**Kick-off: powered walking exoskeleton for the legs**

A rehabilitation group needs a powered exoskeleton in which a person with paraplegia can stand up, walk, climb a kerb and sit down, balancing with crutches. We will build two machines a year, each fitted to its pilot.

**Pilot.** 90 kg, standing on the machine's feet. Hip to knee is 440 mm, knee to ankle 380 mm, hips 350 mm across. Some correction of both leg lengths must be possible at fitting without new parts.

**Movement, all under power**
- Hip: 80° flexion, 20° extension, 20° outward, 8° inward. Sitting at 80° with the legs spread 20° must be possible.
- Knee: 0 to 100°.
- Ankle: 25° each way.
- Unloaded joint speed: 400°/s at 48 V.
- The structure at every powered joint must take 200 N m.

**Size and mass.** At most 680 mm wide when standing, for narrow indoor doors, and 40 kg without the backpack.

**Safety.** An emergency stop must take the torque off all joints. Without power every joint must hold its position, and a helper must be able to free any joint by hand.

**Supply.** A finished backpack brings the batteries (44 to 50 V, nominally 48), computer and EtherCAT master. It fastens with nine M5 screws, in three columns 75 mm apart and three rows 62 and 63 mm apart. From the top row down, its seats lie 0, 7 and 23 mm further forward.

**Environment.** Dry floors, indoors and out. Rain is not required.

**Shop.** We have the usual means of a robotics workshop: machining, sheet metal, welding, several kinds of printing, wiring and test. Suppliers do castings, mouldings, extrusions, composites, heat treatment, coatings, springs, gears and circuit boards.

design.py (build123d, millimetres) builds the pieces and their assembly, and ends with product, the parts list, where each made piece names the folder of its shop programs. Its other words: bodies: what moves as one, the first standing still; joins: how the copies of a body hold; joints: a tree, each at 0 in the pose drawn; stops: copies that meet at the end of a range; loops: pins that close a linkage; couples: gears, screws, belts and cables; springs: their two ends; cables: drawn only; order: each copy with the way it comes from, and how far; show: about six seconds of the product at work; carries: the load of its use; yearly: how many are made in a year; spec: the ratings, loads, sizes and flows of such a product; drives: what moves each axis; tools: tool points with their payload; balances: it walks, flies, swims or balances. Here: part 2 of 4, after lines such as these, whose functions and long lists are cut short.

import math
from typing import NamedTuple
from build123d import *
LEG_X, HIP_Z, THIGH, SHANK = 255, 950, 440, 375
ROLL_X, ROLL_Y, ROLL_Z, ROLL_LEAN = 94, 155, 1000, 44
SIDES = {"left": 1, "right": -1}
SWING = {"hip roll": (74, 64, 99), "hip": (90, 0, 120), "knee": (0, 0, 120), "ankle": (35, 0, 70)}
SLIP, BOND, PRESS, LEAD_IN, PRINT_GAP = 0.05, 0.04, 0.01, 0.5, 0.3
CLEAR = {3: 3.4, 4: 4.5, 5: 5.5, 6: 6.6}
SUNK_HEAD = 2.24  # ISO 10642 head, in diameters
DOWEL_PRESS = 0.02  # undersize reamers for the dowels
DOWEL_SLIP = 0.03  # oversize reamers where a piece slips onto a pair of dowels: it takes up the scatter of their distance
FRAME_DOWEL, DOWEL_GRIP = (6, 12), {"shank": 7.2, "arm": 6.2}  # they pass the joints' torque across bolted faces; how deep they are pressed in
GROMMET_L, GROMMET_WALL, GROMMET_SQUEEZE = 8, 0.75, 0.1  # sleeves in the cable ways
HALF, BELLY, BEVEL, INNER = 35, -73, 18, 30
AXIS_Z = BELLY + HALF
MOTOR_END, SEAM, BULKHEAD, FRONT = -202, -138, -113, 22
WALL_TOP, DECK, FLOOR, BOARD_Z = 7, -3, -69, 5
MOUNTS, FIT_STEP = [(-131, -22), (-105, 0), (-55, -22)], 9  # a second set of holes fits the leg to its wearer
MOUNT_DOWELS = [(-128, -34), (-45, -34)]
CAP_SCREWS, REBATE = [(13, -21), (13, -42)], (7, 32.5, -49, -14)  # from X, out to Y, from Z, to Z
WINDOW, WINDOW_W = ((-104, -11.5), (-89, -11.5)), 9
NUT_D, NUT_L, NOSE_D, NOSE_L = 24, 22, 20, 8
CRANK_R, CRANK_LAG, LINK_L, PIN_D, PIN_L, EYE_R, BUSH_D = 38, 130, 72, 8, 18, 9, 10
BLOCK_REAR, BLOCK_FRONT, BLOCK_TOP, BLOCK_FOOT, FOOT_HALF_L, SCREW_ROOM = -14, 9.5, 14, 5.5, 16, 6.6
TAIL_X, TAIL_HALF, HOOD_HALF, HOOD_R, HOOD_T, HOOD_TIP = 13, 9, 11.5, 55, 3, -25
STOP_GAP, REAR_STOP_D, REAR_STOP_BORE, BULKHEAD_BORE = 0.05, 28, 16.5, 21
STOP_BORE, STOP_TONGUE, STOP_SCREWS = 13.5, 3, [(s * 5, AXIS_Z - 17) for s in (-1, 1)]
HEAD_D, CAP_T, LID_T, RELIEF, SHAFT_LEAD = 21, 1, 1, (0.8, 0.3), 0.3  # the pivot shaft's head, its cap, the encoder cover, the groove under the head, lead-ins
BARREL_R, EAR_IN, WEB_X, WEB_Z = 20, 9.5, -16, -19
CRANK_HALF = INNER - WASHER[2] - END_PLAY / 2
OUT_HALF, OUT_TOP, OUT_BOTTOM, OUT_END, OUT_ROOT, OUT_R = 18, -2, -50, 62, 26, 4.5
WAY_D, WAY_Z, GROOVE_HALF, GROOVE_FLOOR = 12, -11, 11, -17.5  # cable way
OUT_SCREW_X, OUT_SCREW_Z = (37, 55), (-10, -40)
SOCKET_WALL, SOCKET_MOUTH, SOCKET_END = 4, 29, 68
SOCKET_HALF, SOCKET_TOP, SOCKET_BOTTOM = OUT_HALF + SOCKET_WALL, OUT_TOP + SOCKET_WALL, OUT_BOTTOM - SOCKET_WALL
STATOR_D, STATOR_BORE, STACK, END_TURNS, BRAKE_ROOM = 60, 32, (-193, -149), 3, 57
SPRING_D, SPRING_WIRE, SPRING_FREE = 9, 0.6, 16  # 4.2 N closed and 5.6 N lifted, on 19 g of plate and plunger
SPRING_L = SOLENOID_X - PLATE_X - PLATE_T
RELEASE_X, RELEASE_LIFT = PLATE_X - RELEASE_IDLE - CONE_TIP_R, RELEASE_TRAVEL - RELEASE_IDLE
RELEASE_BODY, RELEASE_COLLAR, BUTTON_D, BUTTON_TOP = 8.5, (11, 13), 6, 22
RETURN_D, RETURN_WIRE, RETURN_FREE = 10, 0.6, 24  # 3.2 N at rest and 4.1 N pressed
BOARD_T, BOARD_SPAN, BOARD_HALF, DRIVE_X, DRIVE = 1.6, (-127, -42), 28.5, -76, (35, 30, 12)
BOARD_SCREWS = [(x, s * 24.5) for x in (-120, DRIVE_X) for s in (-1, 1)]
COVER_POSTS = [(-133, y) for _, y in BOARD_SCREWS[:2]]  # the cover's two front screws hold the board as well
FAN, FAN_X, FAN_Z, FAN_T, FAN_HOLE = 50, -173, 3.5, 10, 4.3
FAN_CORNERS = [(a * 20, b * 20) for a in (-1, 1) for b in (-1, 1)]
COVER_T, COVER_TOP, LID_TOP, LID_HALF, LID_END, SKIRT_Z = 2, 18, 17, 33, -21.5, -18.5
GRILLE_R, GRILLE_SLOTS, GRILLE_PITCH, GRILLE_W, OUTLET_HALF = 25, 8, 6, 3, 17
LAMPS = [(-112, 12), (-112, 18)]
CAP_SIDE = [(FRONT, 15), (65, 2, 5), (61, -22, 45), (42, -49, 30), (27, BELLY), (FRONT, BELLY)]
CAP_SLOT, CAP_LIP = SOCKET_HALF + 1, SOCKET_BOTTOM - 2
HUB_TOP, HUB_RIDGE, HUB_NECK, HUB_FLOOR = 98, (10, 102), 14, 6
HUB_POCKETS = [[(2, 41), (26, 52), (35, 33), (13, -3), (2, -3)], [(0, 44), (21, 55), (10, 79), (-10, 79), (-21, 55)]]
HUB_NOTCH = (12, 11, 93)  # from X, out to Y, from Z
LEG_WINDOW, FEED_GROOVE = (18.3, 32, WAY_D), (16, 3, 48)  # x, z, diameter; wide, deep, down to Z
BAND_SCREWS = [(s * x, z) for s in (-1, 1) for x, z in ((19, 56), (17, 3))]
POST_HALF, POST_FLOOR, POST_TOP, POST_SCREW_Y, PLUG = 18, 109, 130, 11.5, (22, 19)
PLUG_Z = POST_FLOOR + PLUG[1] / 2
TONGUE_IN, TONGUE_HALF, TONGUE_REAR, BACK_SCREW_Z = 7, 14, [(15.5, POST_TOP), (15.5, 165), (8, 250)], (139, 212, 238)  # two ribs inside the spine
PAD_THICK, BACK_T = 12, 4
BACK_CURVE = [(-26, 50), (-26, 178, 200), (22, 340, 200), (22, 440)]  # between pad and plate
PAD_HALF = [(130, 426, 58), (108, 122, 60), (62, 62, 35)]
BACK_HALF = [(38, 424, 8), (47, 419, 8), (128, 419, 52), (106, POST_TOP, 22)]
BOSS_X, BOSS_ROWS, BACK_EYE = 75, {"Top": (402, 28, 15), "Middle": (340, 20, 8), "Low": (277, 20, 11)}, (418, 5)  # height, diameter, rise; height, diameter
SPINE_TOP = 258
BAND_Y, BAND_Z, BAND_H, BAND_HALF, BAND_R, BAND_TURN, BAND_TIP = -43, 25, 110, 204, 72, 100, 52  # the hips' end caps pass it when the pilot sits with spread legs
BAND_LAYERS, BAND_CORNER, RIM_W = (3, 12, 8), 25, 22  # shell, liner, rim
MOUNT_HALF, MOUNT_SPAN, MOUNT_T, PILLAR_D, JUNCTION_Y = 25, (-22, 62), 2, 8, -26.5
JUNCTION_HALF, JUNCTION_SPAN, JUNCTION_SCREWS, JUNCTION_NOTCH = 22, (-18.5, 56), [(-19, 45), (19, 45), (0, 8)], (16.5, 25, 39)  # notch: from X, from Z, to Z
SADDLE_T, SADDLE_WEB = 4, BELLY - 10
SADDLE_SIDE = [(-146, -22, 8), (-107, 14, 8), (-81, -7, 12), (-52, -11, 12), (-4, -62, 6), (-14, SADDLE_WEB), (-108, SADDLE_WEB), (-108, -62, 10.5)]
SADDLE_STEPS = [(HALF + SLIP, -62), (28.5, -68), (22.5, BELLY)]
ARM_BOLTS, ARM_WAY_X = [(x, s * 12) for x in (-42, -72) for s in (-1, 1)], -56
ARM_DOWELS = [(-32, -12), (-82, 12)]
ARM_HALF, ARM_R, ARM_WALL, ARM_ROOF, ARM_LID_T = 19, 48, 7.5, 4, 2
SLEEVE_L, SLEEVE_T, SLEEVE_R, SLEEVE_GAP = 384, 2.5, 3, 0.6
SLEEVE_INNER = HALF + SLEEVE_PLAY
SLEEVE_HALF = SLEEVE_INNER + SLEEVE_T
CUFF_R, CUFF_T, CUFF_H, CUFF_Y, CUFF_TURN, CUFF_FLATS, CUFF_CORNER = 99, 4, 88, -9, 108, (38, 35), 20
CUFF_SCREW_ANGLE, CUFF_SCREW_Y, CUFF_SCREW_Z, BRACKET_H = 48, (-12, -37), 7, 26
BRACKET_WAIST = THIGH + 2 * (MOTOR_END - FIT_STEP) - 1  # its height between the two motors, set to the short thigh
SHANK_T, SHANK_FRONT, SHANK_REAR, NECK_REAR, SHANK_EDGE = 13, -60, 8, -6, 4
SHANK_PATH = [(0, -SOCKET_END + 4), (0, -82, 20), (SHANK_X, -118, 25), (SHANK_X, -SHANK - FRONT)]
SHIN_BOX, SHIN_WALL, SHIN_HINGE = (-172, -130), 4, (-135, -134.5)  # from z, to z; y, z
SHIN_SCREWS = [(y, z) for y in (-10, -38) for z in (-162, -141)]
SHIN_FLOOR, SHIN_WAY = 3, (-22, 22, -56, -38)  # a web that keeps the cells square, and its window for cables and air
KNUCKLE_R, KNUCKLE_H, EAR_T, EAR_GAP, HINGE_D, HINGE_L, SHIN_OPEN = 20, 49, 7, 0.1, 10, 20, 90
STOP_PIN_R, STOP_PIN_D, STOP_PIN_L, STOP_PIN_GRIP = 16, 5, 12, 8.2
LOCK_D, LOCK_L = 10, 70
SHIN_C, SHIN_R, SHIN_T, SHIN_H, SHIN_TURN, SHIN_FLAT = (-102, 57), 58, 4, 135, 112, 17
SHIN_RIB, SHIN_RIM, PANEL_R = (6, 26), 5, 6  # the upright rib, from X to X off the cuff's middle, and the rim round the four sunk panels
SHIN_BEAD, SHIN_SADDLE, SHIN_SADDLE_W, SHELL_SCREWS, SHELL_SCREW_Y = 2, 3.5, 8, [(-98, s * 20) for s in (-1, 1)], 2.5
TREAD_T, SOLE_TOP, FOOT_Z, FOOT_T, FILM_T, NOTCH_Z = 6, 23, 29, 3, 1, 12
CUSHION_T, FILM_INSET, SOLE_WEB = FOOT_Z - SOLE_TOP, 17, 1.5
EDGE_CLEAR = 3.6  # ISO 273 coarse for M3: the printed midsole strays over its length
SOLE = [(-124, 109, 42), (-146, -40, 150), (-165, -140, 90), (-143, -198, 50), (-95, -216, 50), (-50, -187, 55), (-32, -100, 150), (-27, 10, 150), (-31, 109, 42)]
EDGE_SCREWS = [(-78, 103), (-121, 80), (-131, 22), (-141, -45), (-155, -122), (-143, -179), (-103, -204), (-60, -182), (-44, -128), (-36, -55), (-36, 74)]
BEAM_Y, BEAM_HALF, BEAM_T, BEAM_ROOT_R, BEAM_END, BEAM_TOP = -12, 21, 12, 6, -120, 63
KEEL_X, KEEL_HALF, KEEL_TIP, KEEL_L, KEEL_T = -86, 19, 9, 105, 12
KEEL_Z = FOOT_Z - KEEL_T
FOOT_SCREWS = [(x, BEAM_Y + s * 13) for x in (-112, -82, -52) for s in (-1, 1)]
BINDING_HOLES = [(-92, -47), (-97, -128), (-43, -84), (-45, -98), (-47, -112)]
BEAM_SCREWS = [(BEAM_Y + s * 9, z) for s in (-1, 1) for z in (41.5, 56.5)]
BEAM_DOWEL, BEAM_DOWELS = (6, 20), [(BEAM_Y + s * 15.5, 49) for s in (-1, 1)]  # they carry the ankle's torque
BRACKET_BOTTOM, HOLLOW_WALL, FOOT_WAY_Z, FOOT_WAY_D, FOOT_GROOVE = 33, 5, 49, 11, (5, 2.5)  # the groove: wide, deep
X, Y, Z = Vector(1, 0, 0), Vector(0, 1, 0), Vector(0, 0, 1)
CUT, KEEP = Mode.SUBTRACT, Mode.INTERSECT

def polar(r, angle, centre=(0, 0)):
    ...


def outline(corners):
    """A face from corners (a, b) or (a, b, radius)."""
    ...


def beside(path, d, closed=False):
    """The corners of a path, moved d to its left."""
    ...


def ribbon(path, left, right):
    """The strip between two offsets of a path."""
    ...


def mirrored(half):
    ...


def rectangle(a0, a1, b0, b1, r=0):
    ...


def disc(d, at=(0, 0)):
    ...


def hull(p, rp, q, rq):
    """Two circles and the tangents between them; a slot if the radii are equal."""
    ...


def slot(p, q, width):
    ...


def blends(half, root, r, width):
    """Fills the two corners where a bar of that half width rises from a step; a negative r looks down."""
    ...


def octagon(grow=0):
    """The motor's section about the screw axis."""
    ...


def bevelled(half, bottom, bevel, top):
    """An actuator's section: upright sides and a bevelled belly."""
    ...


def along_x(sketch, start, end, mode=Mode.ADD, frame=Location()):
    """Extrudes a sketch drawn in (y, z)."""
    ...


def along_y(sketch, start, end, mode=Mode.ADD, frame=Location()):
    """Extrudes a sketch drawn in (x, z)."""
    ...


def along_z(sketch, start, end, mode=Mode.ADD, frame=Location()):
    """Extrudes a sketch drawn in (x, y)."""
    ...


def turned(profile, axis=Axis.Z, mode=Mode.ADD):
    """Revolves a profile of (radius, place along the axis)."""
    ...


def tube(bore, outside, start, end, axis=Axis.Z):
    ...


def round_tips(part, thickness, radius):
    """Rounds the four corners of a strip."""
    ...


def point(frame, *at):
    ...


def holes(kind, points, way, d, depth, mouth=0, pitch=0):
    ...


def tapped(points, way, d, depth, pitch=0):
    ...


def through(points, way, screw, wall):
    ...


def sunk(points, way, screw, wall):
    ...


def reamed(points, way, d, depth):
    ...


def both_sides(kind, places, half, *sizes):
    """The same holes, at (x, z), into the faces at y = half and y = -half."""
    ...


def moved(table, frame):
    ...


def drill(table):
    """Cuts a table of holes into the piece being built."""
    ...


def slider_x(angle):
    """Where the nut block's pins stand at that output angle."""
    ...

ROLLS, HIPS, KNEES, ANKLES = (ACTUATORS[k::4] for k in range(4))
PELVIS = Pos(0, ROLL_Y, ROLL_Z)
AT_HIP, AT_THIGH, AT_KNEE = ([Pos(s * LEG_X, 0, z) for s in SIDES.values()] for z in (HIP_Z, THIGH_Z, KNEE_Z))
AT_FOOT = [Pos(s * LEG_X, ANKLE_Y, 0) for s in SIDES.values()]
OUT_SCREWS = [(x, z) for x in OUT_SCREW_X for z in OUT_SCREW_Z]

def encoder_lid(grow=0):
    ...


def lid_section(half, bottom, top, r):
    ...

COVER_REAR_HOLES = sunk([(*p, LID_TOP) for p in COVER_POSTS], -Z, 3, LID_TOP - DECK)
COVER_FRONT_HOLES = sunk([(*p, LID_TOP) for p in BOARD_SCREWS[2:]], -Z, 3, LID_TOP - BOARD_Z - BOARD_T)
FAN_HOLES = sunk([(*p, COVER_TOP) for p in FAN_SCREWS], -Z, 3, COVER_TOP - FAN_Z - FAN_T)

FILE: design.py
def make_cover():
    t = COVER_T
    with BuildPart() as cover:
        along_x(lid_section(HALF, SKIRT_Z, COVER_TOP, 3), MOTOR_END, SEAM - PRINT_GAP)
        along_x(lid_section(LID_HALF, WALL_TOP, LID_TOP, 6), SEAM - PRINT_GAP, LID_END)
        along_y(outline([(MOTOR_END, SKIRT_Z), (LID_END, SKIRT_Z), (LID_END, LID_TOP - 3), (LID_END - 8, LID_TOP, 14), (-50, LID_TOP), (-50, COVER_TOP), (MOTOR_END, COVER_TOP, 2)]), -HALF, HALF, KEEP)
        along_x(lid_section(HALF - t, SKIRT_Z, COVER_TOP - t, 1), MOTOR_END + t, SEAM - t, CUT)
        along_x(rectangle(t - HALF, HALF - t, SKIRT_Z, WALL_TOP), SEAM - t, SEAM, CUT)
        along_x(lid_section(LID_HALF - t, WALL_TOP, LID_TOP - 1.5, 4), SEAM - t, LID_END - 5, CUT)
        along_y(outline([(LID_END - 9.5, LID_TOP - 1.5), (LID_END - 5, LID_TOP - 2.8), (LID_END - 5, LID_TOP - 1.5)]), -INNER, INNER)  # keeps the wall under the sloping end
        along_x(rectangle(-GROOVE_HALF - 1, GROOVE_HALF + 1, WALL_TOP, LID_TOP - 4), LID_END - 5, LID_END, CUT)
        along_x([octagon(PRINT_GAP).moved(Pos(0, AXIS_Z)), rectangle(-OUTLET_HALF, OUTLET_HALF, DECK - 3, DECK + 7, 2)], MOTOR_END, SEAM, CUT)  # lets out cables, and the air where a sleeve covers the slots
        for s in (-1, 1):
            along_y(rectangle(LID_END - 4, LID_END, WALL_TOP, LID_TOP), s * (INNER - PRINT_GAP), s * HALF, CUT)  # clears the cheeks
            along_y([slot((-197, z), (-188, z + 2), 2.2) for z in (-9, -3.5, 2, 7.5)], s * (HALF - t), s * HALF, CUT)  # air outlets
        along_z([disc(8, (FAN_X + x, y)) for x, y in FAN_CORNERS], FAN_Z + FAN_T, COVER_TOP - t)
        offsets = [(k - (GRILLE_SLOTS - 1) / 2) * GRILLE_PITCH for k in range(GRILLE_SLOTS)]
        chords = [(d, math.sqrt((GRILLE_R - GRILLE_W / 2) ** 2 - d * d)) for d in offsets]
        along_z([slot((d, -h), (d, h), GRILLE_W) for d, h in chords], COVER_TOP - t, COVER_TOP, CUT, Pos(FAN_X, 0, 0) * Rot(0, 0, 45))
        along_z([disc(3, p) for p in LAMPS], FAN_Z, COVER_TOP, CUT)
        along_z([disc(8, p) for p in COVER_POSTS], DECK, LID_TOP - 1)
        along_z([disc(7.5, p) for p in BOARD_SCREWS[2:]], BOARD_Z + BOARD_T, LID_TOP - 1)
        along_z(disc(RETURN_D, (RELEASE_X, 0)), RELEASE_COLLAR[1], COVER_TOP - t)  # guides and stops the brake's release
        along_z(disc(BUTTON_D + 2 * PRINT_GAP, (RELEASE_X, 0)), WALL_TOP, COVER_TOP, CUT)
        drill([*FAN_HOLES, *COVER_REAR_HOLES, *COVER_FRONT_HOLES])
    return cover.part


def make_end_cap():
    with BuildPart() as cap:
        along_y(outline(CAP_SIDE), -HALF, HALF)
        along_x(bevelled(HALF, BELLY, BEVEL, BARREL_R), FRONT, SOCKET_END, KEEP)
        along_z(outline([(FRONT, -HALF), (34, -HALF), (SOCKET_END, 4 - HALF), (SOCKET_END, HALF - 4), (34, HALF), (FRONT, HALF)]), BELLY, BARREL_R, KEEP)
        along_x(rectangle(-CAP_SLOT, CAP_SLOT, CAP_LIP, BARREL_R), FRONT, SOCKET_END, CUT)
        along_y(disc(2 * (CRANK_R + EYE_R + 3)) & outline([(0, BELLY), (SOCKET_END, BELLY), (SOCKET_END, -5), (FRONT, 12), (0, 12)]), -INNER, INNER, CUT)  # the crank's forks pass here
        tongue = rectangle(REBATE[0] + 2, FRONT + 4, REBATE[2] + 3.2, REBATE[3] - 3.2)
        for s in (-1, 1):
            along_y(tongue, s * (INNER - 1), s * (REBATE[1] - SLIP))
            along_y([disc(4, p) for p in CAP_SCREWS], s * CRANK_HALF, s * HALF, CUT)  # heat-set inserts M3
            along_y([disc(2, (FRONT + 7, 4 - 6 * k)) for k in range(9)], s * (HALF - 1), s * HALF, CUT)
    return cap.part


def make_encoder_cover():
    with BuildPart() as cover:
        along_y(encoder_lid(), HALF - LID_T, HALF)
    return cover.part


def plug_sketch():
    return slot(*WINDOW, WINDOW_W + 0.4)


def make_window_plug():
    with BuildPart() as plug:
        along_z(plug_sketch(), 0, FLOOR - BELLY)
    return plug.part


def rear_stop(joint):
    """A sleeve on the bulkhead; the nut block's back lands on it."""
    face, bore = slider_x(SWING[joint][1]) + BLOCK_REAR - STOP_GAP, REAR_STOP_BORE / 2
    spigot, tip = (BULKHEAD_BORE - PRINT_GAP) / 2, BULKHEAD - 2.5
    with BuildPart() as stop:
        turned([(bore, tip), (spigot - LEAD_IN, tip), (spigot, tip + LEAD_IN), (spigot, BULKHEAD), (REAR_STOP_D / 2, BULKHEAD), (REAR_STOP_D / 2, face), (bore, face)], Axis.X)
    return stop.part


def make_rear_stop():
    return rear_stop("knee")


def make_roll_rear_stop():
    return rear_stop("hip roll")


STOP_HOLES = through([(TAIL_X - STOP_TONGUE, y, z) for y, z in STOP_SCREWS], X, 3, STOP_TONGUE)


def hard_stop(joint):
    """A sleeve on the tail block; the ball nut's body lands on it."""
    face, top = slider_x(SWING[joint][2]) + BLOCK_FRONT + NUT_L + STOP_GAP, AXIS_Z + TAIL_HALF
    with BuildPart() as stop:
        along_x(lid_section(TAIL_HALF, AXIS_Z - NUT_D / 2, top, 2), face, TAIL_X)
        along_x(rectangle(-TAIL_HALF, TAIL_HALF, STOP_SCREWS[0][1] - 4, top, 2), TAIL_X - STOP_TONGUE, TAIL_X)
        along_x(disc(STOP_BORE, (0, AXIS_Z)), face, TAIL_X, CUT)
        drill(STOP_HOLES)
    return stop.part


def make_pitch_stop():
    return hard_stop("knee")


def make_roll_stop():
    return hard_stop("hip roll")


def make_ankle_stop():
    return hard_stop("ankle")


def make_brake_spring():
    with BuildPart() as spring:
        tube(SPRING_D - 2 * SPRING_WIRE, SPRING_D, 0, SPRING_L)
    return spring.part


# ================================================================ sockets for the output blocks
SOCKET_SCREW_HOLES = both_sides(sunk, OUT_SCREWS, SOCKET_HALF, 5, SOCKET_WALL)


def socket_holes(frame, way_depth):
    return moved([*SOCKET_SCREW_HOLES, *holes("drill", [(OUT_END, 0, WAY_Z)], X, WAY_D, way_depth)], frame)


def socket_side(frame, plane, *corners):
    """Corners (along, across[, radius]) of an output block's frame, as seen on two axes of the piece."""
    return [(*(point(frame, c[0], 0, c[1]).dot(axis) for axis in plane), *c[2:]) for c in corners]


def cut_socket(frame, top=0, bottom=0):
    """The block's pocket; top and bottom open a wall by so much."""
    along_x(rectangle(-OUT_HALF - SLIP, OUT_HALF + SLIP, OUT_BOTTOM - SLIP - bottom, OUT_TOP + SLIP + top, OUT_R), OUT_ROOT, OUT_END, CUT, frame)


# ================================================================ pelvis
HUB_FRAMES = [PELVIS.inverse() * roll.crank for roll in ROLLS]
HUB_HOLES = [
    *[hole for frame in HUB_FRAMES for hole in socket_holes(frame, 12)],
    *holes("drill", [(s * LEG_WINDOW[0], -SOCKET_HALF, LEG_WINDOW[1]) for s in (-1, 1)], Y, LEG_WINDOW[2], HUB_FLOOR + 0.5),
    *tapped([(x, -SOCKET_HALF, z) for x, z in JUNCTION_SCREWS], Y, 3, HUB_FLOOR + 1.5),
    *tapped([(x, -SOCKET_HALF, z) for x, z in BAND_SCREWS], Y, 4, HUB_FLOOR + 2),
    *tapped([(0, s * POST_SCREW_Y, HUB_RIDGE[1]) for s in (-1, 1)], -Z, 6, 15),
    *holes("mill", [(0, SOCKET_HALF, 91)], -Y, 10, 5),
]


def cut_feed_groove():
    """An open way for the supply's leads, down the front of post and hub."""
    width, depth, bottom = FEED_GROOVE
    along_y(rectangle(-width / 2, width / 2, bottom, PLUG_Z, 3.5), -SOCKET_HALF, depth - SOCKET_HALF, CUT)


def make_pelvis_hub():
    low, mouth_low, mouth_high, flank = socket_side(HUB_FRAMES[0], (X, Z), (SOCKET_END, SOCKET_BOTTOM), (SOCKET_MOUTH, SOCKET_BOTTOM), (SOCKET_MOUTH, SOCKET_TOP), (75, SOCKET_TOP, 55))
    crotch = (0, low[1] + low[0] * (low[1] - mouth_low[1]) / (mouth_low[0] - low[0]), 30)
    with BuildPart() as hub:
        along_y(outline(mirrored([crotch, mouth_low, mouth_high, flank, (HUB_NECK, HUB_TOP)])), -SOCKET_HALF, SOCKET_HALF)
        along_y(rectangle(-HUB_RIDGE[0] + SLIP, HUB_RIDGE[0] - SLIP, HUB_TOP, HUB_RIDGE[1]), -SOCKET_HALF, SOCKET_HALF)
        pockets = [*HUB_POCKETS, [(-x, z) for x, z in HUB_POCKETS[0]]]
        along_y([outline([(*c, 5.5) for c in pocket]) for pocket in pockets], HUB_FLOOR - SOCKET_HALF, SOCKET_HALF, CUT)
        along_z([rectangle(*sorted((s * HUB_NOTCH[0], s * HALF)), -HUB_NOTCH[1], HUB_NOTCH[1], 5.5) for s in (-1, 1)], HUB_NOTCH[2], HUB_TOP, CUT)
        cut_feed_groove()
        for frame in HUB_FRAMES:
            cut_socket(frame)
        drill(HUB_HOLES)
    return hub.part


def back_y(z):
    """The plate's rear face, without its two bends."""
    (y0, z0, _), (y1, z1, _) = BACK_CURVE[1:3]
    return min(max(y0 + (y1 - y0) * (z - z0) / (z1 - z0), y0), y1) + BACK_T


def on_back(x, z):
    """A point of the plate's rear face, and the way out of it."""
    return Vector(x, back_y(z), z), Vector(0, 1, back_y(z) - back_y(z + 1)).normalized()


def behind_back():
    return ribbon(BACK_CURVE, -BACK_T, -60)


def tongue_side(grow=0):
    (_, bottom), (_, top) = TONGUE_REAR[0], TONGUE_REAR[-1]
    return outline(beside([(-HALF, bottom), *TONGUE_REAR, (-HALF, top)], -grow, True))


BACK_SCREW_PLACES = [on_back(s * (TONGUE_IN + TONGUE_HALF) / 2, z) for z in BACK_SCREW_Z for s in (-1, 1)]
POST_SCREW_HOLES = sunk([(0, s * POST_SCREW_Y, POST_FLOOR) for s in (-1, 1)], -Z, 6, POST_FLOOR - HUB_RIDGE[1])
POST_HOLES = [*POST_SCREW_HOLES, *[hole for at, way in BACK_SCREW_PLACES for hole in tapped([at], way, 4, 9.2)]]
IMU, IMU_Z = (10, 20, 28), 140  # on the left rib's inner face


def make_back_post():
    with BuildPart() as post:
        half = [(HUB_RIDGE[0], HUB_RIDGE[1]), (HUB_RIDGE[0], HUB_TOP + 0.2), (HUB_NECK, HUB_TOP + 0.2), (POST_HALF, 114, 20), (POST_HALF, POST_TOP)]
        along_y(outline(mirrored(half)), -SOCKET_HALF, SOCKET_HALF)
        along_x(tongue_side() & behind_back(), -TONGUE_HALF, TONGUE_HALF)
        window = rectangle(-PLUG[0] / 2, PLUG[0] / 2, POST_FLOOR, POST_FLOOR + PLUG[1], 3.5)
        along_y([window, rectangle(-TONGUE_IN, TONGUE_IN, PLUG_Z, SPINE_TOP)], -SOCKET_HALF, SOCKET_HALF, CUT)
        cut_feed_groove()
        drill(POST_HOLES)
    return post.part


BACK_SCREW_HOLES = [hole for at, way in BACK_SCREW_PLACES for hole in sunk([at - way * BACK_T], way, 4, BACK_T)]
BOSS_COLUMNS = (-BOSS_X, 0, BOSS_X)
PACK_THREADS = tapped([(x, back_y(z) + 1, z) for z, _, _ in BOSS_ROWS.values() for x in BOSS_COLUMNS], -Y, 5, BACK_T + 6)  # for the backpack


def make_back_plate():
    with BuildPart() as plate:
        along_x(ribbon(BACK_CURVE, 0, -BACK_T), -BACK_HALF[2][0], BACK_HALF[2][0])
        along_y(outline(mirrored(BACK_HALF)) - disc(BACK_EYE[1], (0, BACK_EYE[0])), -60, 60, KEEP)
        drill([*BACK_SCREW_HOLES, *PACK_THREADS])
    return plate.part


def make_spine_cover():
    def section(z):
        share = (z - POST_TOP) / (SPINE_TOP - POST_TOP)
        half, rear = POST_HALF - 2 * share, SOCKET_HALF - 12 * share
        return outline([(-half, -30), (half, -30), (half, rear, 4), (-half, rear, 4)]).moved(Pos(0, 0, z))

    with BuildPart() as spine:
        loft([section(z) for z in (POST_TOP, SPINE_TOP)])
        along_x(behind_back(), -POST_HALF, POST_HALF, KEEP)
        along_x(tongue_side(PRINT_GAP), -TONGUE_HALF - PRINT_GAP, TONGUE_HALF + PRINT_GAP, CUT)
    return spine.part


def boss(row):
    """A seat for the backpack, whose M5 screw passes through it into the plate."""
    z, d, rise = BOSS_ROWS[row]
    with BuildPart() as seat:
        turned([(CLEAR[5] / 2, -4), (d / 2, -4), (d / 2, -1), (d / 2 - rise / 3, rise - 2), (d / 2 - rise / 3 - 2, rise), (CLEAR[5] / 2, rise)], Axis((0, back_y(z) - 2.5, z), Y))
        along_x(behind_back(), -d, d, KEEP)
    return seat.part


def make_top_boss():
    return boss("Top")


def make_middle_boss():
    return boss("Middle")


def make_low_boss():
    return boss("Low")


def make_back_pad():
    # The foam's edges stay square, as the laser leaves them
    with BuildPart() as pad:
        along_x(ribbon(BACK_CURVE, PAD_THICK, 0), -PAD_HALF[0][0], PAD_HALF[0][0])
        along_y(outline(mirrored(PAD_HALF)), -60, 60, KEEP)
    return pad.part


def band_path(short=0):
    """The band's outside, from its left tip to its right."""
    run = BAND_R * math.tan(math.radians(BAND_TURN / 2))
    corner = (BAND_HALF - BAND_R + run, 0)
    return mirrored([polar(run + BAND_TIP - short, -BAND_TURN, corner), (*corner, BAND_R)])


def band_layer(k):
    start = sum(BAND_LAYERS[:k])
    with BuildPart() as layer:
        along_z(ribbon(band_path(), start, start + BAND_LAYERS[k]), -BAND_H / 2, BAND_H / 2)
        round_tips(layer, BAND_LAYERS[k], BAND_CORNER)
    return layer.part


BAND_HOLES = sunk([(x, -BAND_LAYERS[0], z - BAND_Z) for x, z in BAND_SCREWS], Y, 4, BAND_LAYERS[0])


def make_band_shell():
    with BuildPart() as shell:
        add(band_layer(0))
        drill(BAND_HOLES)
    return shell.part


def make_band_liner():
    return band_layer(1)


def make_band_rim():
    blank = band_layer(2)
    with BuildPart() as rim:
        add(blank)
        along_z(ribbon(band_path(RIM_W), 0, 2 * sum(BAND_LAYERS)), RIM_W - BAND_H / 2, BAND_H / 2 - RIM_W, CUT)
        split(bisect_by=Plane.YZ)
    return rim.part


def make_band_mount():
    # Spaces the waist band from the hub. It is a tray for the junction board, open to the front until the band closes it
    floor, (x, z, d), feed = -SOCKET_HALF - MOUNT_T, LEG_WINDOW, FEED_GROOVE[0] / 2 + 4
    with BuildPart() as mount:
        along_y(rectangle(-MOUNT_HALF, MOUNT_HALF, *MOUNT_SPAN, 4), BAND_Y, -SOCKET_HALF)
        along_y(rectangle(MOUNT_T - MOUNT_HALF, MOUNT_HALF - MOUNT_T, MOUNT_SPAN[0] + MOUNT_T, MOUNT_SPAN[1] - MOUNT_T, 2), BAND_Y, floor, CUT)
        along_y([disc(PILLAR_D + 0.5, p) for p in BAND_SCREWS], BAND_Y, floor)
        along_y([disc(6.5, p) for p in JUNCTION_SCREWS], JUNCTION_Y, floor)
        along_y(rectangle(-feed, feed, FEED_GROOVE[2], MOUNT_SPAN[1]), JUNCTION_Y - 10, -SOCKET_HALF, CUT)
        along_y([rectangle(*sorted((s * (x - d / 2), s * (MOUNT_HALF - MOUNT_T))), z - d / 2, z + d / 2, 2) for s in (-1, 1)], floor, -SOCKET_HALF, CUT)
        along_y([*[disc(CLEAR[4], p) for p in BAND_SCREWS], *[disc(CLEAR[3], p) for p in JUNCTION_SCREWS]], BAND_Y, -SOCKET_HALF, CUT)
    return mount.part


AT_JUNCTION = PELVIS * Plane((0, JUNCTION_Y, 0), x_dir=X, z_dir=-Y).location


def junction_sketch():
    gap = PILLAR_D / 2 + 1
    notches = [rectangle(*sorted((s * JUNCTION_NOTCH[0], s * HALF)), *JUNCTION_NOTCH[1:], 1.5) for s in (-1, 1)]
    notches += [rectangle(*sorted((x - math.copysign(gap, x), 2 * x)), z - gap, z + gap, 3) for x, z in BAND_SCREWS]
    return rectangle(-JUNCTION_HALF, JUNCTION_HALF, *JUNCTION_SPAN, 2) - notches - [disc(3.2, p) for p in JUNCTION_SCREWS]


def make_junction_board():
    with BuildPart() as board:
        along_z(junction_sketch(), 0, BOARD_T)
    return board.part


# ================================================================ hip link
SADDLE_SCREW_HOLES = both_sides(sunk, MOUNTS, HALF + SADDLE_T, 5, SADDLE_T)
ARM_BOLT_HOLES = through([(x, y, BELLY - 6.2) for x, y in ARM_BOLTS], -Z, 6, BELLY - 6.2 - SADDLE_WEB)
SADDLE_HOLES = [
    *SADDLE_SCREW_HOLES, *ARM_BOLT_HOLES, *holes("mill", [(x, y, BELLY) for x, y in ARM_BOLTS], -Z, 10.5, 6.2),
    *holes("ream", [(x, y, BELLY) for x, y in ARM_DOWELS], -Z, FRAME_DOWEL[0] + DOWEL_SLIP, BELLY - SADDLE_WEB + 1),
]


def make_hip_saddle():
    """Wraps the roll actuator's belly; in the actuator's frame."""
    with BuildPart() as saddle:
        along_y(outline(SADDLE_SIDE), -HALF - SADDLE_T, HALF + SADDLE_T)
        along_x(bevelled(HALF + SADDLE_T, SADDLE_WEB, BEVEL + 1, BARREL_R), MOTOR_END, 0, KEEP)
        for half, floor in SADDLE_STEPS:
            along_z(rectangle(MOTOR_END, 0, -half, half), floor, BARREL_R, CUT)
        # Leads the cables from the actuator's window into the arm
        along_z([rectangle(-106, -82, -17, (WAY_D - 1) / 2, 4.5), slot((-86, 0), (ARM_WAY_X, 0), WAY_D - 1)], BELLY - 7, BELLY, CUT)
        along_z(slot((ARM_WAY_X - 8, 0), (ARM_WAY_X, 0), WAY_D), SADDLE_WEB, BELLY, CUT)
        drill(SADDLE_HOLES)
    return saddle.part


ARM_SOCKET, ARM_SADDLE = (AT_HIP[0].inverse() * frame for frame in (HIPS[0].crank, ROLLS[0].place))
ARM_BOTTOM, ARM_TOP = ARM_LID_T - OUT_TOP, -OUT_BOTTOM
ARM_LID_X = round(point(ARM_SADDLE, -22, 0, SADDLE_WEB).X)
# The lid is bonded and screwed to both walls, so that the arm twists as a closed tube
ARM_BEND, LID_LINE = (ARM_HALF - ARM_R, ROLL_Y + ARM_HALF - ARM_R), ARM_HALF - ARM_WALL / 2
LID_SCREWS = [
    *[(s * LID_LINE, y) for y in (76, 98, 120) for s in (-1, 1)], *[(x, ROLL_Y + s * LID_LINE) for x in (-32, -49) for s in (-1, 1)],
    *[polar(ARM_R - ARM_HALF + s * LID_LINE, angle, ARM_BEND) for s, angle in ((1, 25), (1, 60), (-1, 40))],
]
ARM_HOLES = [
    *socket_holes(ARM_SOCKET, 14),
    *tapped([(x, y, ARM_BOTTOM) for x, y in LID_SCREWS], Z, 4, 9.5),
    *moved([*tapped([(x, y, SADDLE_WEB) for x, y in ARM_BOLTS], -Z, 6, 14), *holes("drill", [(ARM_WAY_X, 0, SADDLE_WEB)], -Z, WAY_D, 17)], ARM_SADDLE),
]


def arm_holes(s):
    """One saddle serves both legs, so the dowels take the other diagonal in the arm that is mirrored."""
    return [*ARM_HOLES, *moved(reamed([(x, s * y, SADDLE_WEB) for x, y in ARM_DOWELS], -Z, FRAME_DOWEL[0] - DOWEL_PRESS, DOWEL_GRIP["arm"]), ARM_SADDLE)]


def arm_path(start, end):
    return [(start, ROLL_Y), (0, ROLL_Y, ARM_R - ARM_HALF), (0, end)]

def hip_arm(s):
    inside = ARM_HALF - ARM_WALL
    with BuildPart() as arm:
        along_z(ribbon(arm_path(-110, SOCKET_END), ARM_HALF, -ARM_HALF), ARM_BOTTOM, ARM_TOP)
        along_z(rectangle(MOTOR_END, FRONT, -HALF, HALF), SADDLE_WEB, 0, CUT, ARM_SADDLE)
        along_x(rectangle(-SOCKET_HALF, SOCKET_HALF, SOCKET_BOTTOM, SOCKET_TOP, 3), SOCKET_MOUTH, SOCKET_END, frame=ARM_SOCKET)
        along_z(blends(ARM_HALF, SOCKET_END, 6.5, SOCKET_WALL - 1), ARM_BOTTOM, ARM_TOP)
        cut_socket(ARM_SOCKET)
        left, right = (beside(arm_path(-38, SOCKET_END + 2), d) for d in (inside, -inside))
        along_z(outline([(*c[:2], c[2] or 6.5) for c in left + right[::-1]]), ARM_BOTTOM, ARM_TOP - ARM_ROOF, CUT)
        along_z(slot((-56, ROLL_Y), (-30, ROLL_Y), WAY_D + 2), ARM_BOTTOM, ARM_BOTTOM + 16, CUT)
        drill(arm_holes(s))
    return arm.part


def make_left_hip_arm():
    return hip_arm(1)


def make_right_hip_arm():
    return mirror(hip_arm(-1), Plane.YZ)


def arm_lid_sketch():
    return ribbon(arm_path(ARM_LID_X, SOCKET_END + 0.2), ARM_HALF, -ARM_HALF) - [disc(CLEAR[4], p) for p in LID_SCREWS]


def make_arm_lid():
    with BuildPart() as lid:
        along_z(arm_lid_sketch(), -ARM_LID_T / 2, ARM_LID_T / 2)
    return lid.part


# ================================================================ thigh
SLEEVE_PATH = mirrored([(SLEEVE_INNER, WALL_TOP), (SLEEVE_INNER, BELLY + BEVEL - SLEEVE_GAP, SLEEVE_R), (SLEEVE_INNER - BEVEL, BELLY - SLEEVE_GAP, SLEEVE_R)])
SLEEVE_SCREWS = [(z, s * (THIGH / 2 + x + k * FIT_STEP)) for x, z in MOUNTS for k in (0, 1) for s in (-1, 1)]  # the outer set lengthens the thigh
CUFF_SCREWS = [(y, 0) for y in CUFF_SCREW_Y]


def make_thigh_sleeve():
    with BuildPart() as sleeve:
        along_z(ribbon(SLEEVE_PATH, 0, SLEEVE_T), -SLEEVE_L / 2, SLEEVE_L / 2)
        along_x([disc(CLEAR[5], p) for p in SLEEVE_SCREWS], -SLEEVE_HALF, SLEEVE_HALF, CUT)
        along_x([disc(CLEAR[4], p) for p in CUFF_SCREWS], -SLEEVE_HALF, 0, CUT)
    return sleeve.part


CUFF_C = (-SLEEVE_HALF - CUFF_R, CUFF_Y)
CUFF_RUN = CUFF_R * math.tan(math.radians(CUFF_TURN / 2))
CUFF_CORNER_AT = (-SLEEVE_HALF, CUFF_Y + CUFF_RUN)
CUFF_PATH = [(-SLEEVE_HALF, CUFF_Y - CUFF_FLATS[0]), (*CUFF_CORNER_AT, CUFF_R), polar(CUFF_RUN + CUFF_FLATS[1], 90 + CUFF_TURN, CUFF_CORNER_AT)]
CUFF_WAY = Vector(*polar(1, CUFF_SCREW_ANGLE))
CUFF_SIDE_HOLES = through([(-SLEEVE_HALF - CUFF_T, y, z) for y, z in CUFF_SCREWS], X, 4, CUFF_T)
CUFF_REAR_HOLES = through([(*polar(CUFF_R - CUFF_T - 0.05, CUFF_SCREW_ANGLE, CUFF_C), s * CUFF_SCREW_Z) for s in (-1, 1)], CUFF_WAY, 4, CUFF_T)


def make_thigh_cuff():
    with BuildPart() as cuff:
        along_z(ribbon(CUFF_PATH, 0, CUFF_T), -CUFF_H / 2, CUFF_H / 2)
        round_tips(cuff, CUFF_T, CUFF_CORNER)
        drill([*CUFF_SIDE_HOLES, *CUFF_REAR_HOLES])
    return cuff.part


CUFF_TOUCH, BRACKET_SEAT = polar(CUFF_R, CUFF_SCREW_ANGLE, CUFF_C), SLIP - SLEEVE_INNER  # the bracket lies on the sleeve's inner flank only
CUFF_BRACKET_HOLES = [*tapped([(BRACKET_SEAT, y, z) for y, z in CUFF_SCREWS], X, 4, 10), *tapped([(*CUFF_TOUCH, s * CUFF_SCREW_Z) for s in (-1, 1)], CUFF_WAY, 4, 8.2)]


def make_cuff_bracket():
    tip = polar(7, CUFF_SCREW_ANGLE + 90, CUFF_TOUCH)
    root = (BRACKET_SEAT, CUFF_TOUCH[1] - (BRACKET_SEAT - CUFF_TOUCH[0]) / math.tan(math.radians(CUFF_SCREW_ANGLE)), 8)
    # Its nose bears on the sleeve's front wall, and takes the cuff's leverage off the screws
    nose = [(BRACKET_SEAT, BELLY + BEVEL, 3), *mirrored([(0.5 + BEVEL - HALF, BELLY - SLEEVE_GAP + SLIP, 3)]), (HALF, BELLY + BEVEL, 3)]
    windows = [[(30, -51), (30, 9), (-27, 9), (-27, -18)], [(-27, -26), (-27, -55), (-14, -69), (15, -69), (26, -57)], [(29, 14), (-58, 66), (-29, 33), (-29, 14)]]
    with BuildPart() as bracket:
        along_z(outline([*nose, (HALF, 17, 3), (*polar(14, CUFF_SCREW_ANGLE, tip), 3), (*tip, 2), root]), -BRACKET_H / 2, BRACKET_H / 2)
        along_z([outline([(*c, r) for c in window]) for window, r in zip(windows, (5.5, 5.5, 3.5))], -BRACKET_H / 2, BRACKET_H / 2, CUT)
        for s in (-1, 1):
            along_x(rectangle(2 * BELLY, COVER_TOP + 0.5, *sorted((s * BRACKET_WAIST / 2, s * BRACKET_H))), -2 * HALF, 2 * HALF, CUT)
        drill(CUFF_BRACKET_HOLES)
    return bracket.part


# ================================================================ shank
SHANK_SOCKET, SHANK_ANKLE = (AT_KNEE[0].inverse() * frame for frame in (KNEES[0].crank, ANKLES[0].place))
SHANK_MOUNTS = [point(SHANK_ANKLE, x + FIT_STEP, HALF + SHANK_T, z) for x, z in MOUNTS]  # drawn short; the other set of holes lengthens the shank
SHANK_SCREW_HOLES = sunk(SHANK_MOUNTS, -X, 5, SHANK_T)  # flush heads hold the ankle actuator
SHANK_DOWEL_HOLES = reamed([point(SHANK_ANKLE, x + FIT_STEP, HALF, z) for x, z in MOUNT_DOWELS], X, FRAME_DOWEL[0] - DOWEL_PRESS, DOWEL_GRIP["shank"])
SHANK_HOLES = [*socket_holes(SHANK_SOCKET, 7), *SHANK_SCREW_HOLES, *SHANK_DOWEL_HOLES, *tapped([(HALF, y, z) for y, z in SHIN_SCREWS], X, 5, 8.5)]
NECK_SLOPE = [(NECK_REAR, SHANK_PATH[0][1]), (NECK_REAR, -86, 20), (SHANK_REAR + 4, -124)]
SHANK_GROOVE, SHANK_GROOVE_W, SHANK_GROOVE_Y = [(0, 6 - OUT_END), SHANK_PATH[1], (26, -104.5, 8), (26, -122)], 6.5, -17


def make_left_shank():
    top, bottom = SHANK_PATH[0][1], SHANK_PATH[-1][1]
    with BuildPart() as shank:
        along_y(ribbon(SHANK_PATH, SHANK_T / 2, -SHANK_T / 2), SHANK_FRONT, SHANK_REAR)
        fillet([e for e in shank.edges() if e.bounding_box().size.Y < 1e-3 and e.bounding_box().size.Z > 1e-3], SHANK_EDGE)
        along_x(outline([*NECK_SLOPE, (SHANK_REAR + 4, top)]), -HALF, 2 * HALF, CUT)
        along_x(rectangle(-SOCKET_HALF, SOCKET_HALF, SOCKET_BOTTOM, OUT_TOP), SOCKET_MOUTH, SOCKET_END, frame=SHANK_SOCKET)
        along_y(blends(SHANK_T / 2, -SOCKET_END, -4.5, 4.5), SOCKET_BOTTOM, NECK_REAR)
        cut_socket(SHANK_SOCKET, top=10)
        # A groove for the cables in the neck's rear edge, and pockets where the actuator backs the blade
        along_y(ribbon(SHANK_GROOVE, SHANK_GROOVE_W / 2, -SHANK_GROOVE_W / 2), SHANK_GROOVE_Y, SHANK_REAR, CUT)
        front, rear = SHANK_FRONT + 7, SHANK_REAR - 7
        pockets = [rectangle(front, rear, *span, 6.5) for span in ((-320, -289), (bottom + 8, -349))]
        along_x(pockets, HALF, HALF + SHANK_T - 4, CUT)
        drill(SHANK_HOLES)
    return shank.part


def make_right_shank():
    return mirror(make_left_shank(), Plane.YZ)


KNUCKLE = (SHIN_HINGE[1] - KNUCKLE_H / 2, SHIN_HINGE[1] + KNUCKLE_H / 2)
SHIN_SCREW_HOLES = [[hole for y, z in SHIN_SCREWS for hole in through([(s * (HALF - SHIN_WALL), y, z)], X * s, 5, SHIN_WALL)] for s in SIDES.values()]
HINGE_GRIP, STOP_PIN_AT = HINGE_L - EAR_T, polar(STOP_PIN_R, SHIN_OPEN / 2)
SHIN_BRACKET_HOLES = [
    *[hole for s in (-1, 1) for hole in through([(s * HALF, y, z) for y, z in SHIN_SCREWS], X * -s, 5, SHIN_WALL)],
    *reamed([(0, SHIN_HINGE[0], KNUCKLE[1])], -Z, HINGE_D - DOWEL_PRESS, KNUCKLE_H + 1),
    *reamed([(s * STOP_PIN_AT[0], SHIN_HINGE[0] + STOP_PIN_AT[1], KNUCKLE[1]) for s in (-1, 1)], -Z, STOP_PIN_D - DOWEL_PRESS, STOP_PIN_GRIP + 0.8),  # one for each leg
    *holes("drill", [(KNUCKLE_R, *SHIN_HINGE)], -X, LOCK_D + 0.1, 2 * KNUCKLE_R + 0.5),
]


def make_shin_bracket():
    y = SHIN_HINGE[0]
    frame = mirrored([(HALF, 4, 2), (HALF, -72, 6), (14, -104, 8), (14, y)])
    plan = outline(frame) + disc(2 * KNUCKLE_R, (0, y))
    with BuildPart() as bracket:
        along_z(plan.fillet_2d(6.5, [v for v in plan.vertices() if abs(abs(v.X) - 14) < 1e-3 and abs(math.hypot(v.X, v.Y - y) - KNUCKLE_R) < 1e-3]), *SHIN_BOX)
        along_z(rectangle(-HALF, HALF, y - HALF, y + KNUCKLE_R + 4), SHIN_BOX[0], KNUCKLE[0], CUT)
        along_z(disc(2 * KNUCKLE_R, (0, y)), *KNUCKLE)
        cells = [rectangle(SHIN_WALL - HALF, HALF - SHIN_WALL, -56, 4 - SHIN_WALL, 5.5), outline(mirrored([(HALF - SHIN_WALL, -60, 5.5), (HALF - SHIN_WALL, -71, 5.5), (11, -101, 5.5)]))]
        along_z(cells, SHIN_BOX[0] + SHIN_FLOOR, SHIN_BOX[1], CUT)
        along_z(rectangle(*SHIN_WAY, 5.5), *SHIN_BOX, CUT)
        drill(SHIN_BRACKET_HOLES)
    return bracket.part


def shin_path(short=0):
    run = SHIN_R * math.tan(math.radians(SHIN_TURN / 2))
    corner = (SHIN_C[0], SHIN_C[1] - math.hypot(SHIN_R, run))
    return [polar(run + SHIN_FLAT - short, 180 - SHIN_TURN / 2, corner), (*corner, SHIN_R), polar(run + SHIN_FLAT - short, SHIN_TURN / 2, corner)]


EAR_R, EAR_TOP, CLEVIS_X = KNUCKLE_R + 2, KNUCKLE_H / 2 + EAR_GAP + EAR_T, -KNUCKLE_R - 0.5
CUFF_ARM_TIP = [(-52, 24, 10), (-122, 24, 20), (-150, 3, 2), (-150, -3, 2), (-122, -24, 20), (-52, -24, 10)]
CUFF_ARM_NOSE = -142  # it ends in a land, where it would run out to an edge on the cuff
CUFF_ARM_POCKETS = {-8: [(-58, -16, 3.5), (-58, 16, 3.5), (-116, 16, 8), (-128, 0, 4), (-116, -16, 8)], -16: [(-47, -21, 3.5), (-27, -21, 3.5), (-27, 21, 3.5), (-47, 21, 3.5)]}  # floor: outline
STOP_SHOULDER, STOP_REBATE = STOP_PIN_AT[0] - STOP_PIN_D / 2 - SLIP, STOP_PIN_L - STOP_PIN_GRIP + 0.2  # the pin meets this one shoulder both shut and open
LOCK_TIP, BALL_ROOM = KNUCKLE_R - LOCK_L, (-54, -42, 8)  # from X, to X, half size: the lock pin's balls spring out here
SHELL_SCREW_HOLES = sunk([(x, SHELL_SCREW_Y, z) for x, z in SHELL_SCREWS], -Y, 4, SHIN_T + SHIN_SADDLE)
CUFF_ARM_HOLES = [
    *[hole for s in (-1, 1) for hole in holes("drill", [(0, 0, s * EAR_TOP)], Z * -s, HINGE_D + 0.1, EAR_T + 0.5)],
    *holes("drill", [(CLEVIS_X, 0, 0)], -X, LOCK_D + 0.1, CLEVIS_X - BALL_ROOM[1] + 0.5, LOCK_D + 2 * LEAD_IN),
    *tapped([(x, SHIN_C[1] - SHIN_R - SHIN_SADDLE + 0.5, z) for x, z in SHELL_SCREWS], -Y, 4, 11),
]


def make_cuff_arm():
    plan = disc(2 * EAR_R) + outline([(0, -EAR_R), (-38, -EAR_R), (-48, -18, 8), (-126, -20, 12), (-155, 30), (-58, 30), (-42, 13, 8), (-14, 13), (0, 0)])
    plan = plan.fillet_2d(6.5, [v for v in plan.vertices() if abs(v.Y - 13) < 1e-3 and abs(math.hypot(v.X, v.Y) - EAR_R) < 1e-3])
    with BuildPart() as arm:
        along_z((plan & rectangle(CUFF_ARM_NOSE, HALF, -HALF, HALF)) - ribbon(shin_path(), 40, -SHIN_SADDLE), -EAR_TOP, EAR_TOP)
        along_y(outline([(EAR_R, -EAR_TOP), (EAR_R, EAR_TOP), (-36, EAR_TOP, 10), *CUFF_ARM_TIP, (-36, -EAR_TOP, 10)]), -HALF, HALF, KEEP)
        for floor, pocket in CUFF_ARM_POCKETS.items():
            along_y(outline(pocket), -HALF, floor, CUT)
        along_y(rectangle(*BALL_ROOM[:2], -BALL_ROOM[2], BALL_ROOM[2], 4.5), -BALL_ROOM[2], HALF, CUT)
        along_z(rectangle(CLEVIS_X, HALF, -HALF, HALF), EAR_T - EAR_TOP, EAR_TOP - EAR_T, CUT)
        along_z(rectangle(STOP_SHOULDER, HALF, -HALF, HALF), -KNUCKLE_H / 2 - STOP_REBATE, KNUCKLE_H / 2 + STOP_REBATE, CUT)
        drill(CUFF_ARM_HOLES)
    return arm.part


def make_shin_cuff():
    with BuildPart() as saddle:
        along_z(ribbon(shin_path(), 0, -SHIN_SADDLE), -SHIN_H / 2, SHIN_H / 2)
        along_y(outline(beside([(-30, 24), *CUFF_ARM_TIP[1:-1], (-30, -24)], -SHIN_SADDLE_W, True)), -HALF, SHIN_C[1], KEEP)
    with BuildPart() as panels:
        for s in (-1, 1):
            along_z(ribbon(shin_path(7), 0, -2 * SHIN_BEAD), *sorted((3 * s, (SHIN_H / 2 - SHIN_RIM) * s)))
        along_y(rectangle(SHIN_C[0] + SHIN_RIB[0], SHIN_C[0] + SHIN_RIB[1], -SHIN_H, SHIN_H), -HALF, SHIN_C[1], CUT)
        fillet([e for e in panels.edges().filter_by(GeomType.LINE) if e.length < 3 * SHIN_BEAD], PANEL_R)
    with BuildPart() as cuff:
        along_z(ribbon(shin_path(), SHIN_T, -SHIN_BEAD), -SHIN_H / 2, SHIN_H / 2)
        round_tips(cuff, SHIN_T + SHIN_BEAD, 15)
        add(panels.part, mode=CUT)
        add(saddle.part)
        along_y([hull((x, z), 4.7, (x + 17, z), 2) for x, z in SHELL_SCREWS], SHELL_SCREW_Y, SHIN_C[1], CUT)
        drill(SHELL_SCREW_HOLES)
    return cuff.part


# ================================================================ foot
FOOT_SOCKET = AT_FOOT[0].inverse() * ANKLES[0].crank
ANKLE_BRACKET_HOLES = [
    *socket_holes(FOOT_SOCKET, 16),
    *moved(through([(x, 0, SOCKET_TOP) for x in OUT_SCREW_X], -Z, 5, SOCKET_WALL), FOOT_SOCKET),
    *tapped([(-SOCKET_HALF, y, z) for y, z in BEAM_SCREWS], X, 5, 10),
    *reamed([(-SOCKET_HALF, y, z) for y, z in BEAM_DOWELS], X, BEAM_DOWEL[0] - DOWEL_PRESS, BEAM_DOWEL[1] - BEAM_T + 0.5),
    *holes("drill", [(-SOCKET_HALF, BEAM_Y, FOOT_WAY_Z)], X, FOOT_WAY_D, 9),  # the pressure pad's plug passes
]


def make_ankle_bracket():
    high, knee, low, mouth = socket_side(FOOT_SOCKET, (Y, Z), (SOCKET_MOUTH, SOCKET_TOP), (SOCKET_END, SOCKET_TOP, 6), (OUT_END - 2, SOCKET_BOTTOM, 8), (SOCKET_MOUTH, SOCKET_BOTTOM))
    with BuildPart() as bracket:
        along_x(outline([high, knee, (knee[0], BRACKET_BOTTOM, 8), (low[0], BRACKET_BOTTOM, 6), low, mouth]), -SOCKET_HALF, SOCKET_HALF)
        cut_socket(FOOT_SOCKET, bottom=12)
        along_y(rectangle(-14, 14, BRACKET_BOTTOM + 4, 68, 8.5), knee[0] + HOLLOW_WALL, HALF, CUT)
        along_x(slot((BEAM_Y, 0), (BEAM_Y, FOOT_WAY_Z), FOOT_GROOVE[0]), -SOCKET_HALF, FOOT_GROOVE[1] - SOCKET_HALF, CUT)  # for the pressure pad's lead
        drill(ANKLE_BRACKET_HOLES)
    return bracket.part


def make_right_ankle_bracket():
    return mirror(make_ankle_bracket(), Plane.YZ)


# The beam serves both feet. Its arm and keel lie under the plate, and carry the ankle's torque to heel and toe
BEAM_FACE = -SOCKET_HALF - BEAM_T
BEAM_SCREW_HOLES = sunk([(BEAM_FACE, y - BEAM_Y, z) for y, z in BEAM_SCREWS], X, 5, BEAM_T)
FOOT_BEAM_HOLES = [
    *BEAM_SCREW_HOLES,
    *reamed([(-SOCKET_HALF, y - BEAM_Y, z) for y, z in BEAM_DOWELS], -X, BEAM_DOWEL[0] + DOWEL_SLIP, BEAM_T + 1),
    *tapped([(x, y - BEAM_Y, FOOT_Z) for x, y in FOOT_SCREWS], -Z, 4, 8.5),
]


def beam_plan(grow=0):
    half = [(-SOCKET_HALF, BEAM_HALF), (KEEL_X + KEEL_HALF, BEAM_HALF, 8.5), (KEEL_X + KEEL_TIP, KEEL_L, 6), (KEEL_X - KEEL_TIP, KEEL_L, 6), (KEEL_X - KEEL_HALF, BEAM_HALF, 8.5), (BEAM_END, BEAM_HALF, 3)]
    return outline(beside(half + [(c[0], -c[1], *c[2:]) for c in reversed(half)], -grow, True))


def make_foot_beam():
    with BuildPart() as beam:
        along_z(beam_plan(), KEEL_Z, FOOT_Z)
        upright = [(-SOCKET_HALF, KEEL_Z), (-SOCKET_HALF, BEAM_TOP), (BEAM_FACE, BEAM_TOP), (BEAM_FACE, FOOT_Z, BEAM_ROOT_R), (BEAM_FACE - BEAM_ROOT_R, FOOT_Z), (BEAM_FACE - BEAM_ROOT_R, KEEL_Z)]
        along_y(outline(upright), -BEAM_HALF, BEAM_HALF)
        drill(FOOT_BEAM_HOLES)
    return beam.part


def sole_sketch(inset=0):
    return outline(beside(SOLE, inset, True))


def beam_room():
    return beam_plan(0.5).moved(Pos(0, BEAM_Y))


def foot_plate_sketch():
    reliefs = [rectangle(x - 16, x + 16, 30, 66, 4) for x in (-132, -27)]
    notch = rectangle(BEAM_FACE - BEAM_ROOT_R - 0.5, 0, BEAM_Y - BEAM_HALF - 0.5, BEAM_Y + BEAM_HALF + 0.5, 0.5)
    return sole_sketch(4) - reliefs - notch + [disc(10, p) for p in EDGE_SCREWS] - [disc(4.5, p) for p in BINDING_HOLES]


FOOT_SCREW_HOLES = sunk([(x, y, FOOT_Z + FOOT_T) for x, y in FOOT_SCREWS], -Z, 4, FOOT_T)
FOOT_PLATE_HOLES = [*FOOT_SCREW_HOLES, *tapped([(x, y, FOOT_Z + FOOT_T) for x, y in EDGE_SCREWS], -Z, 3, FOOT_T + 1.5)]


def make_left_foot_plate():
    with BuildPart() as plate:
        along_z(foot_plate_sketch(), FOOT_Z, FOOT_Z + FOOT_T)
        drill(FOOT_PLATE_HOLES)
    return plate.part


def make_right_foot_plate():
    return mirror(make_left_foot_plate(), Plane.YZ)


def cushion_sketch():
    return sole_sketch(5) - beam_room() - [disc(9, p) for p in EDGE_SCREWS]


def make_cushion():
    with BuildPart() as cushion:
        along_z(cushion_sketch(), -CUSHION_T / 2, CUSHION_T / 2)
    return cushion.part


def tread_sketch():
    return sole_sketch() - sole_notches()


def sole_notches():
    """A notch from the sole's edge to each screw."""
    rim = sole_sketch(-6).outer_wire()
    return [slot(p, tuple(rim.closest_points(Vector(*p))[0])[:2], 9) for p in EDGE_SCREWS]


def make_tread():
    with BuildPart() as tread:
        along_z(tread_sketch(), -TREAD_T / 2, TREAD_T / 2)
    return tread.part


def make_left_midsole():
    cells = [disc(17, (x, y)) for y in range(-180, 81, 20) for x in range(-130, -40, 20)]
    room, bed = sole_sketch(20), beam_room()
    lead = (-49, BEAM_Y)
    with BuildPart() as sole:
        along_z(sole_sketch(), TREAD_T, SOLE_TOP)
        along_z([disc(8, p) for p in EDGE_SCREWS], SOLE_TOP, FOOT_Z)
        # Inside: the keel's bed, cells, and the pressure pad's recess with a way for its lead
        along_z(bed, KEEL_Z, SOLE_TOP, CUT)
        along_z([cell for cell in cells if room.is_inside(cell.center()) and cell.distance_to(bed) >= SOLE_WEB], TREAD_T + 4, SOLE_TOP, CUT)
        along_z(sole_sketch(FILM_INSET - 0.5), TREAD_T, TREAD_T + FILM_T, CUT)
        along_z(disc(10, lead), TREAD_T, KEEL_Z, CUT)
        along_z(slot(lead, (0, BEAM_Y), 4), KEEL_Z - 3, KEEL_Z, CUT)
        along_z(sole_notches(), TREAD_T, NOTCH_Z, CUT)
        along_z([disc(EDGE_CLEAR, p) for p in EDGE_SCREWS], TREAD_T, FOOT_Z, CUT)
    return sole.part


def make_right_midsole():
    return mirror(make_left_midsole(), Plane.YZ)


# ================================================================ bought parts
def screw(standard, d, length):
    """The head bears at z = 0, the shank points down."""
    r, tip = d / 2, 0.1 * d
    shank = [(0, -length), (r - tip, -length), (r, tip - length)]
    head_r, head_h = {"ISO4762": (0.75 * d + 0.5, d), "ISO7380": (0.95 * d, 0.55 * d), "ISO10642": (SUNK_HEAD * r, 0)}[standard]
    if standard == "ISO4762":
        head = [(r, 0), (head_r, 0), (head_r, 0.9 * d), (head_r - tip, d), (0, d)]
    elif head_h:
        head = [(r, 0), (head_r, 0), (head_r, 0.15 * head_h), (0.85 * head_r, 0.55 * head_h), (0.42 * head_r, head_h), (0, head_h)]
    else:
        head = [(r, r - head_r), (head_r, 0), (0, 0)]
    with BuildPart() as part:
        turned(shank + head)
        along_z(outline([polar(0.36 * d, 60 * k) for k in range(6)]), head_h - 0.4 * d, head_h, CUT)
    return part.part


def ring(bore, outside, start, end, axis=Axis.Z):
    with BuildPart() as part:
        tube(bore, outside, start, end, axis)
    return part.part


def pin(d, length):
    with BuildPart() as part:
        turned([(0, 0), (0.4 * d, 0), (d / 2, 0.1 * d), (d / 2, length - 0.1 * d), (0.4 * d, length), (0, length)])
    return part.part


def block(sketch, start, end):
    with BuildPart() as part:
        along_z(sketch, start, end)
    return part.part


def bearing(bore, outside, width):
    """Inner and outer ring."""
    split = bore + 0.32 * (outside - bore)
    return ring(bore, split, 0, width), ring(split + 0.1, outside, 0, width)


def needle_bearing(bore, outside, width):
    """The cage of needles, and the drawn cup with its two lips."""
    lip, race, r = bore / 2 + 0.5, outside / 2 - 1, outside / 2
    with BuildPart() as cup:
        turned([(lip, 0), (r, 0), (r, width), (lip, width), (lip, width - 1), (race, width - 1), (race, 1), (lip, 1)])
    return ring(bore, 2 * race - 0.1, 1.05, width - 1.05), cup.part


def grommet(hole, length=GROMMET_L):
    return ring(hole - 2 * GROMMET_WALL, hole + 2 * GROMMET_SQUEEZE, 0, length)


def make_stator():
    a, b, bore, seat, turns = *STACK, STATOR_BORE / 2, (STATOR_D - BOND) / 2, STATOR_D / 2 - 2.5
    with BuildPart() as stator:
        turned([(bore + 1, a - END_TURNS), (turns, a - END_TURNS), (turns, a), (seat, a), (seat, b), (turns, b), (turns, b + END_TURNS), (bore + 1, b + END_TURNS), (bore + 1, b), (bore, b), (bore, a), (bore + 1, a)], Axis.X)
    return stator.part
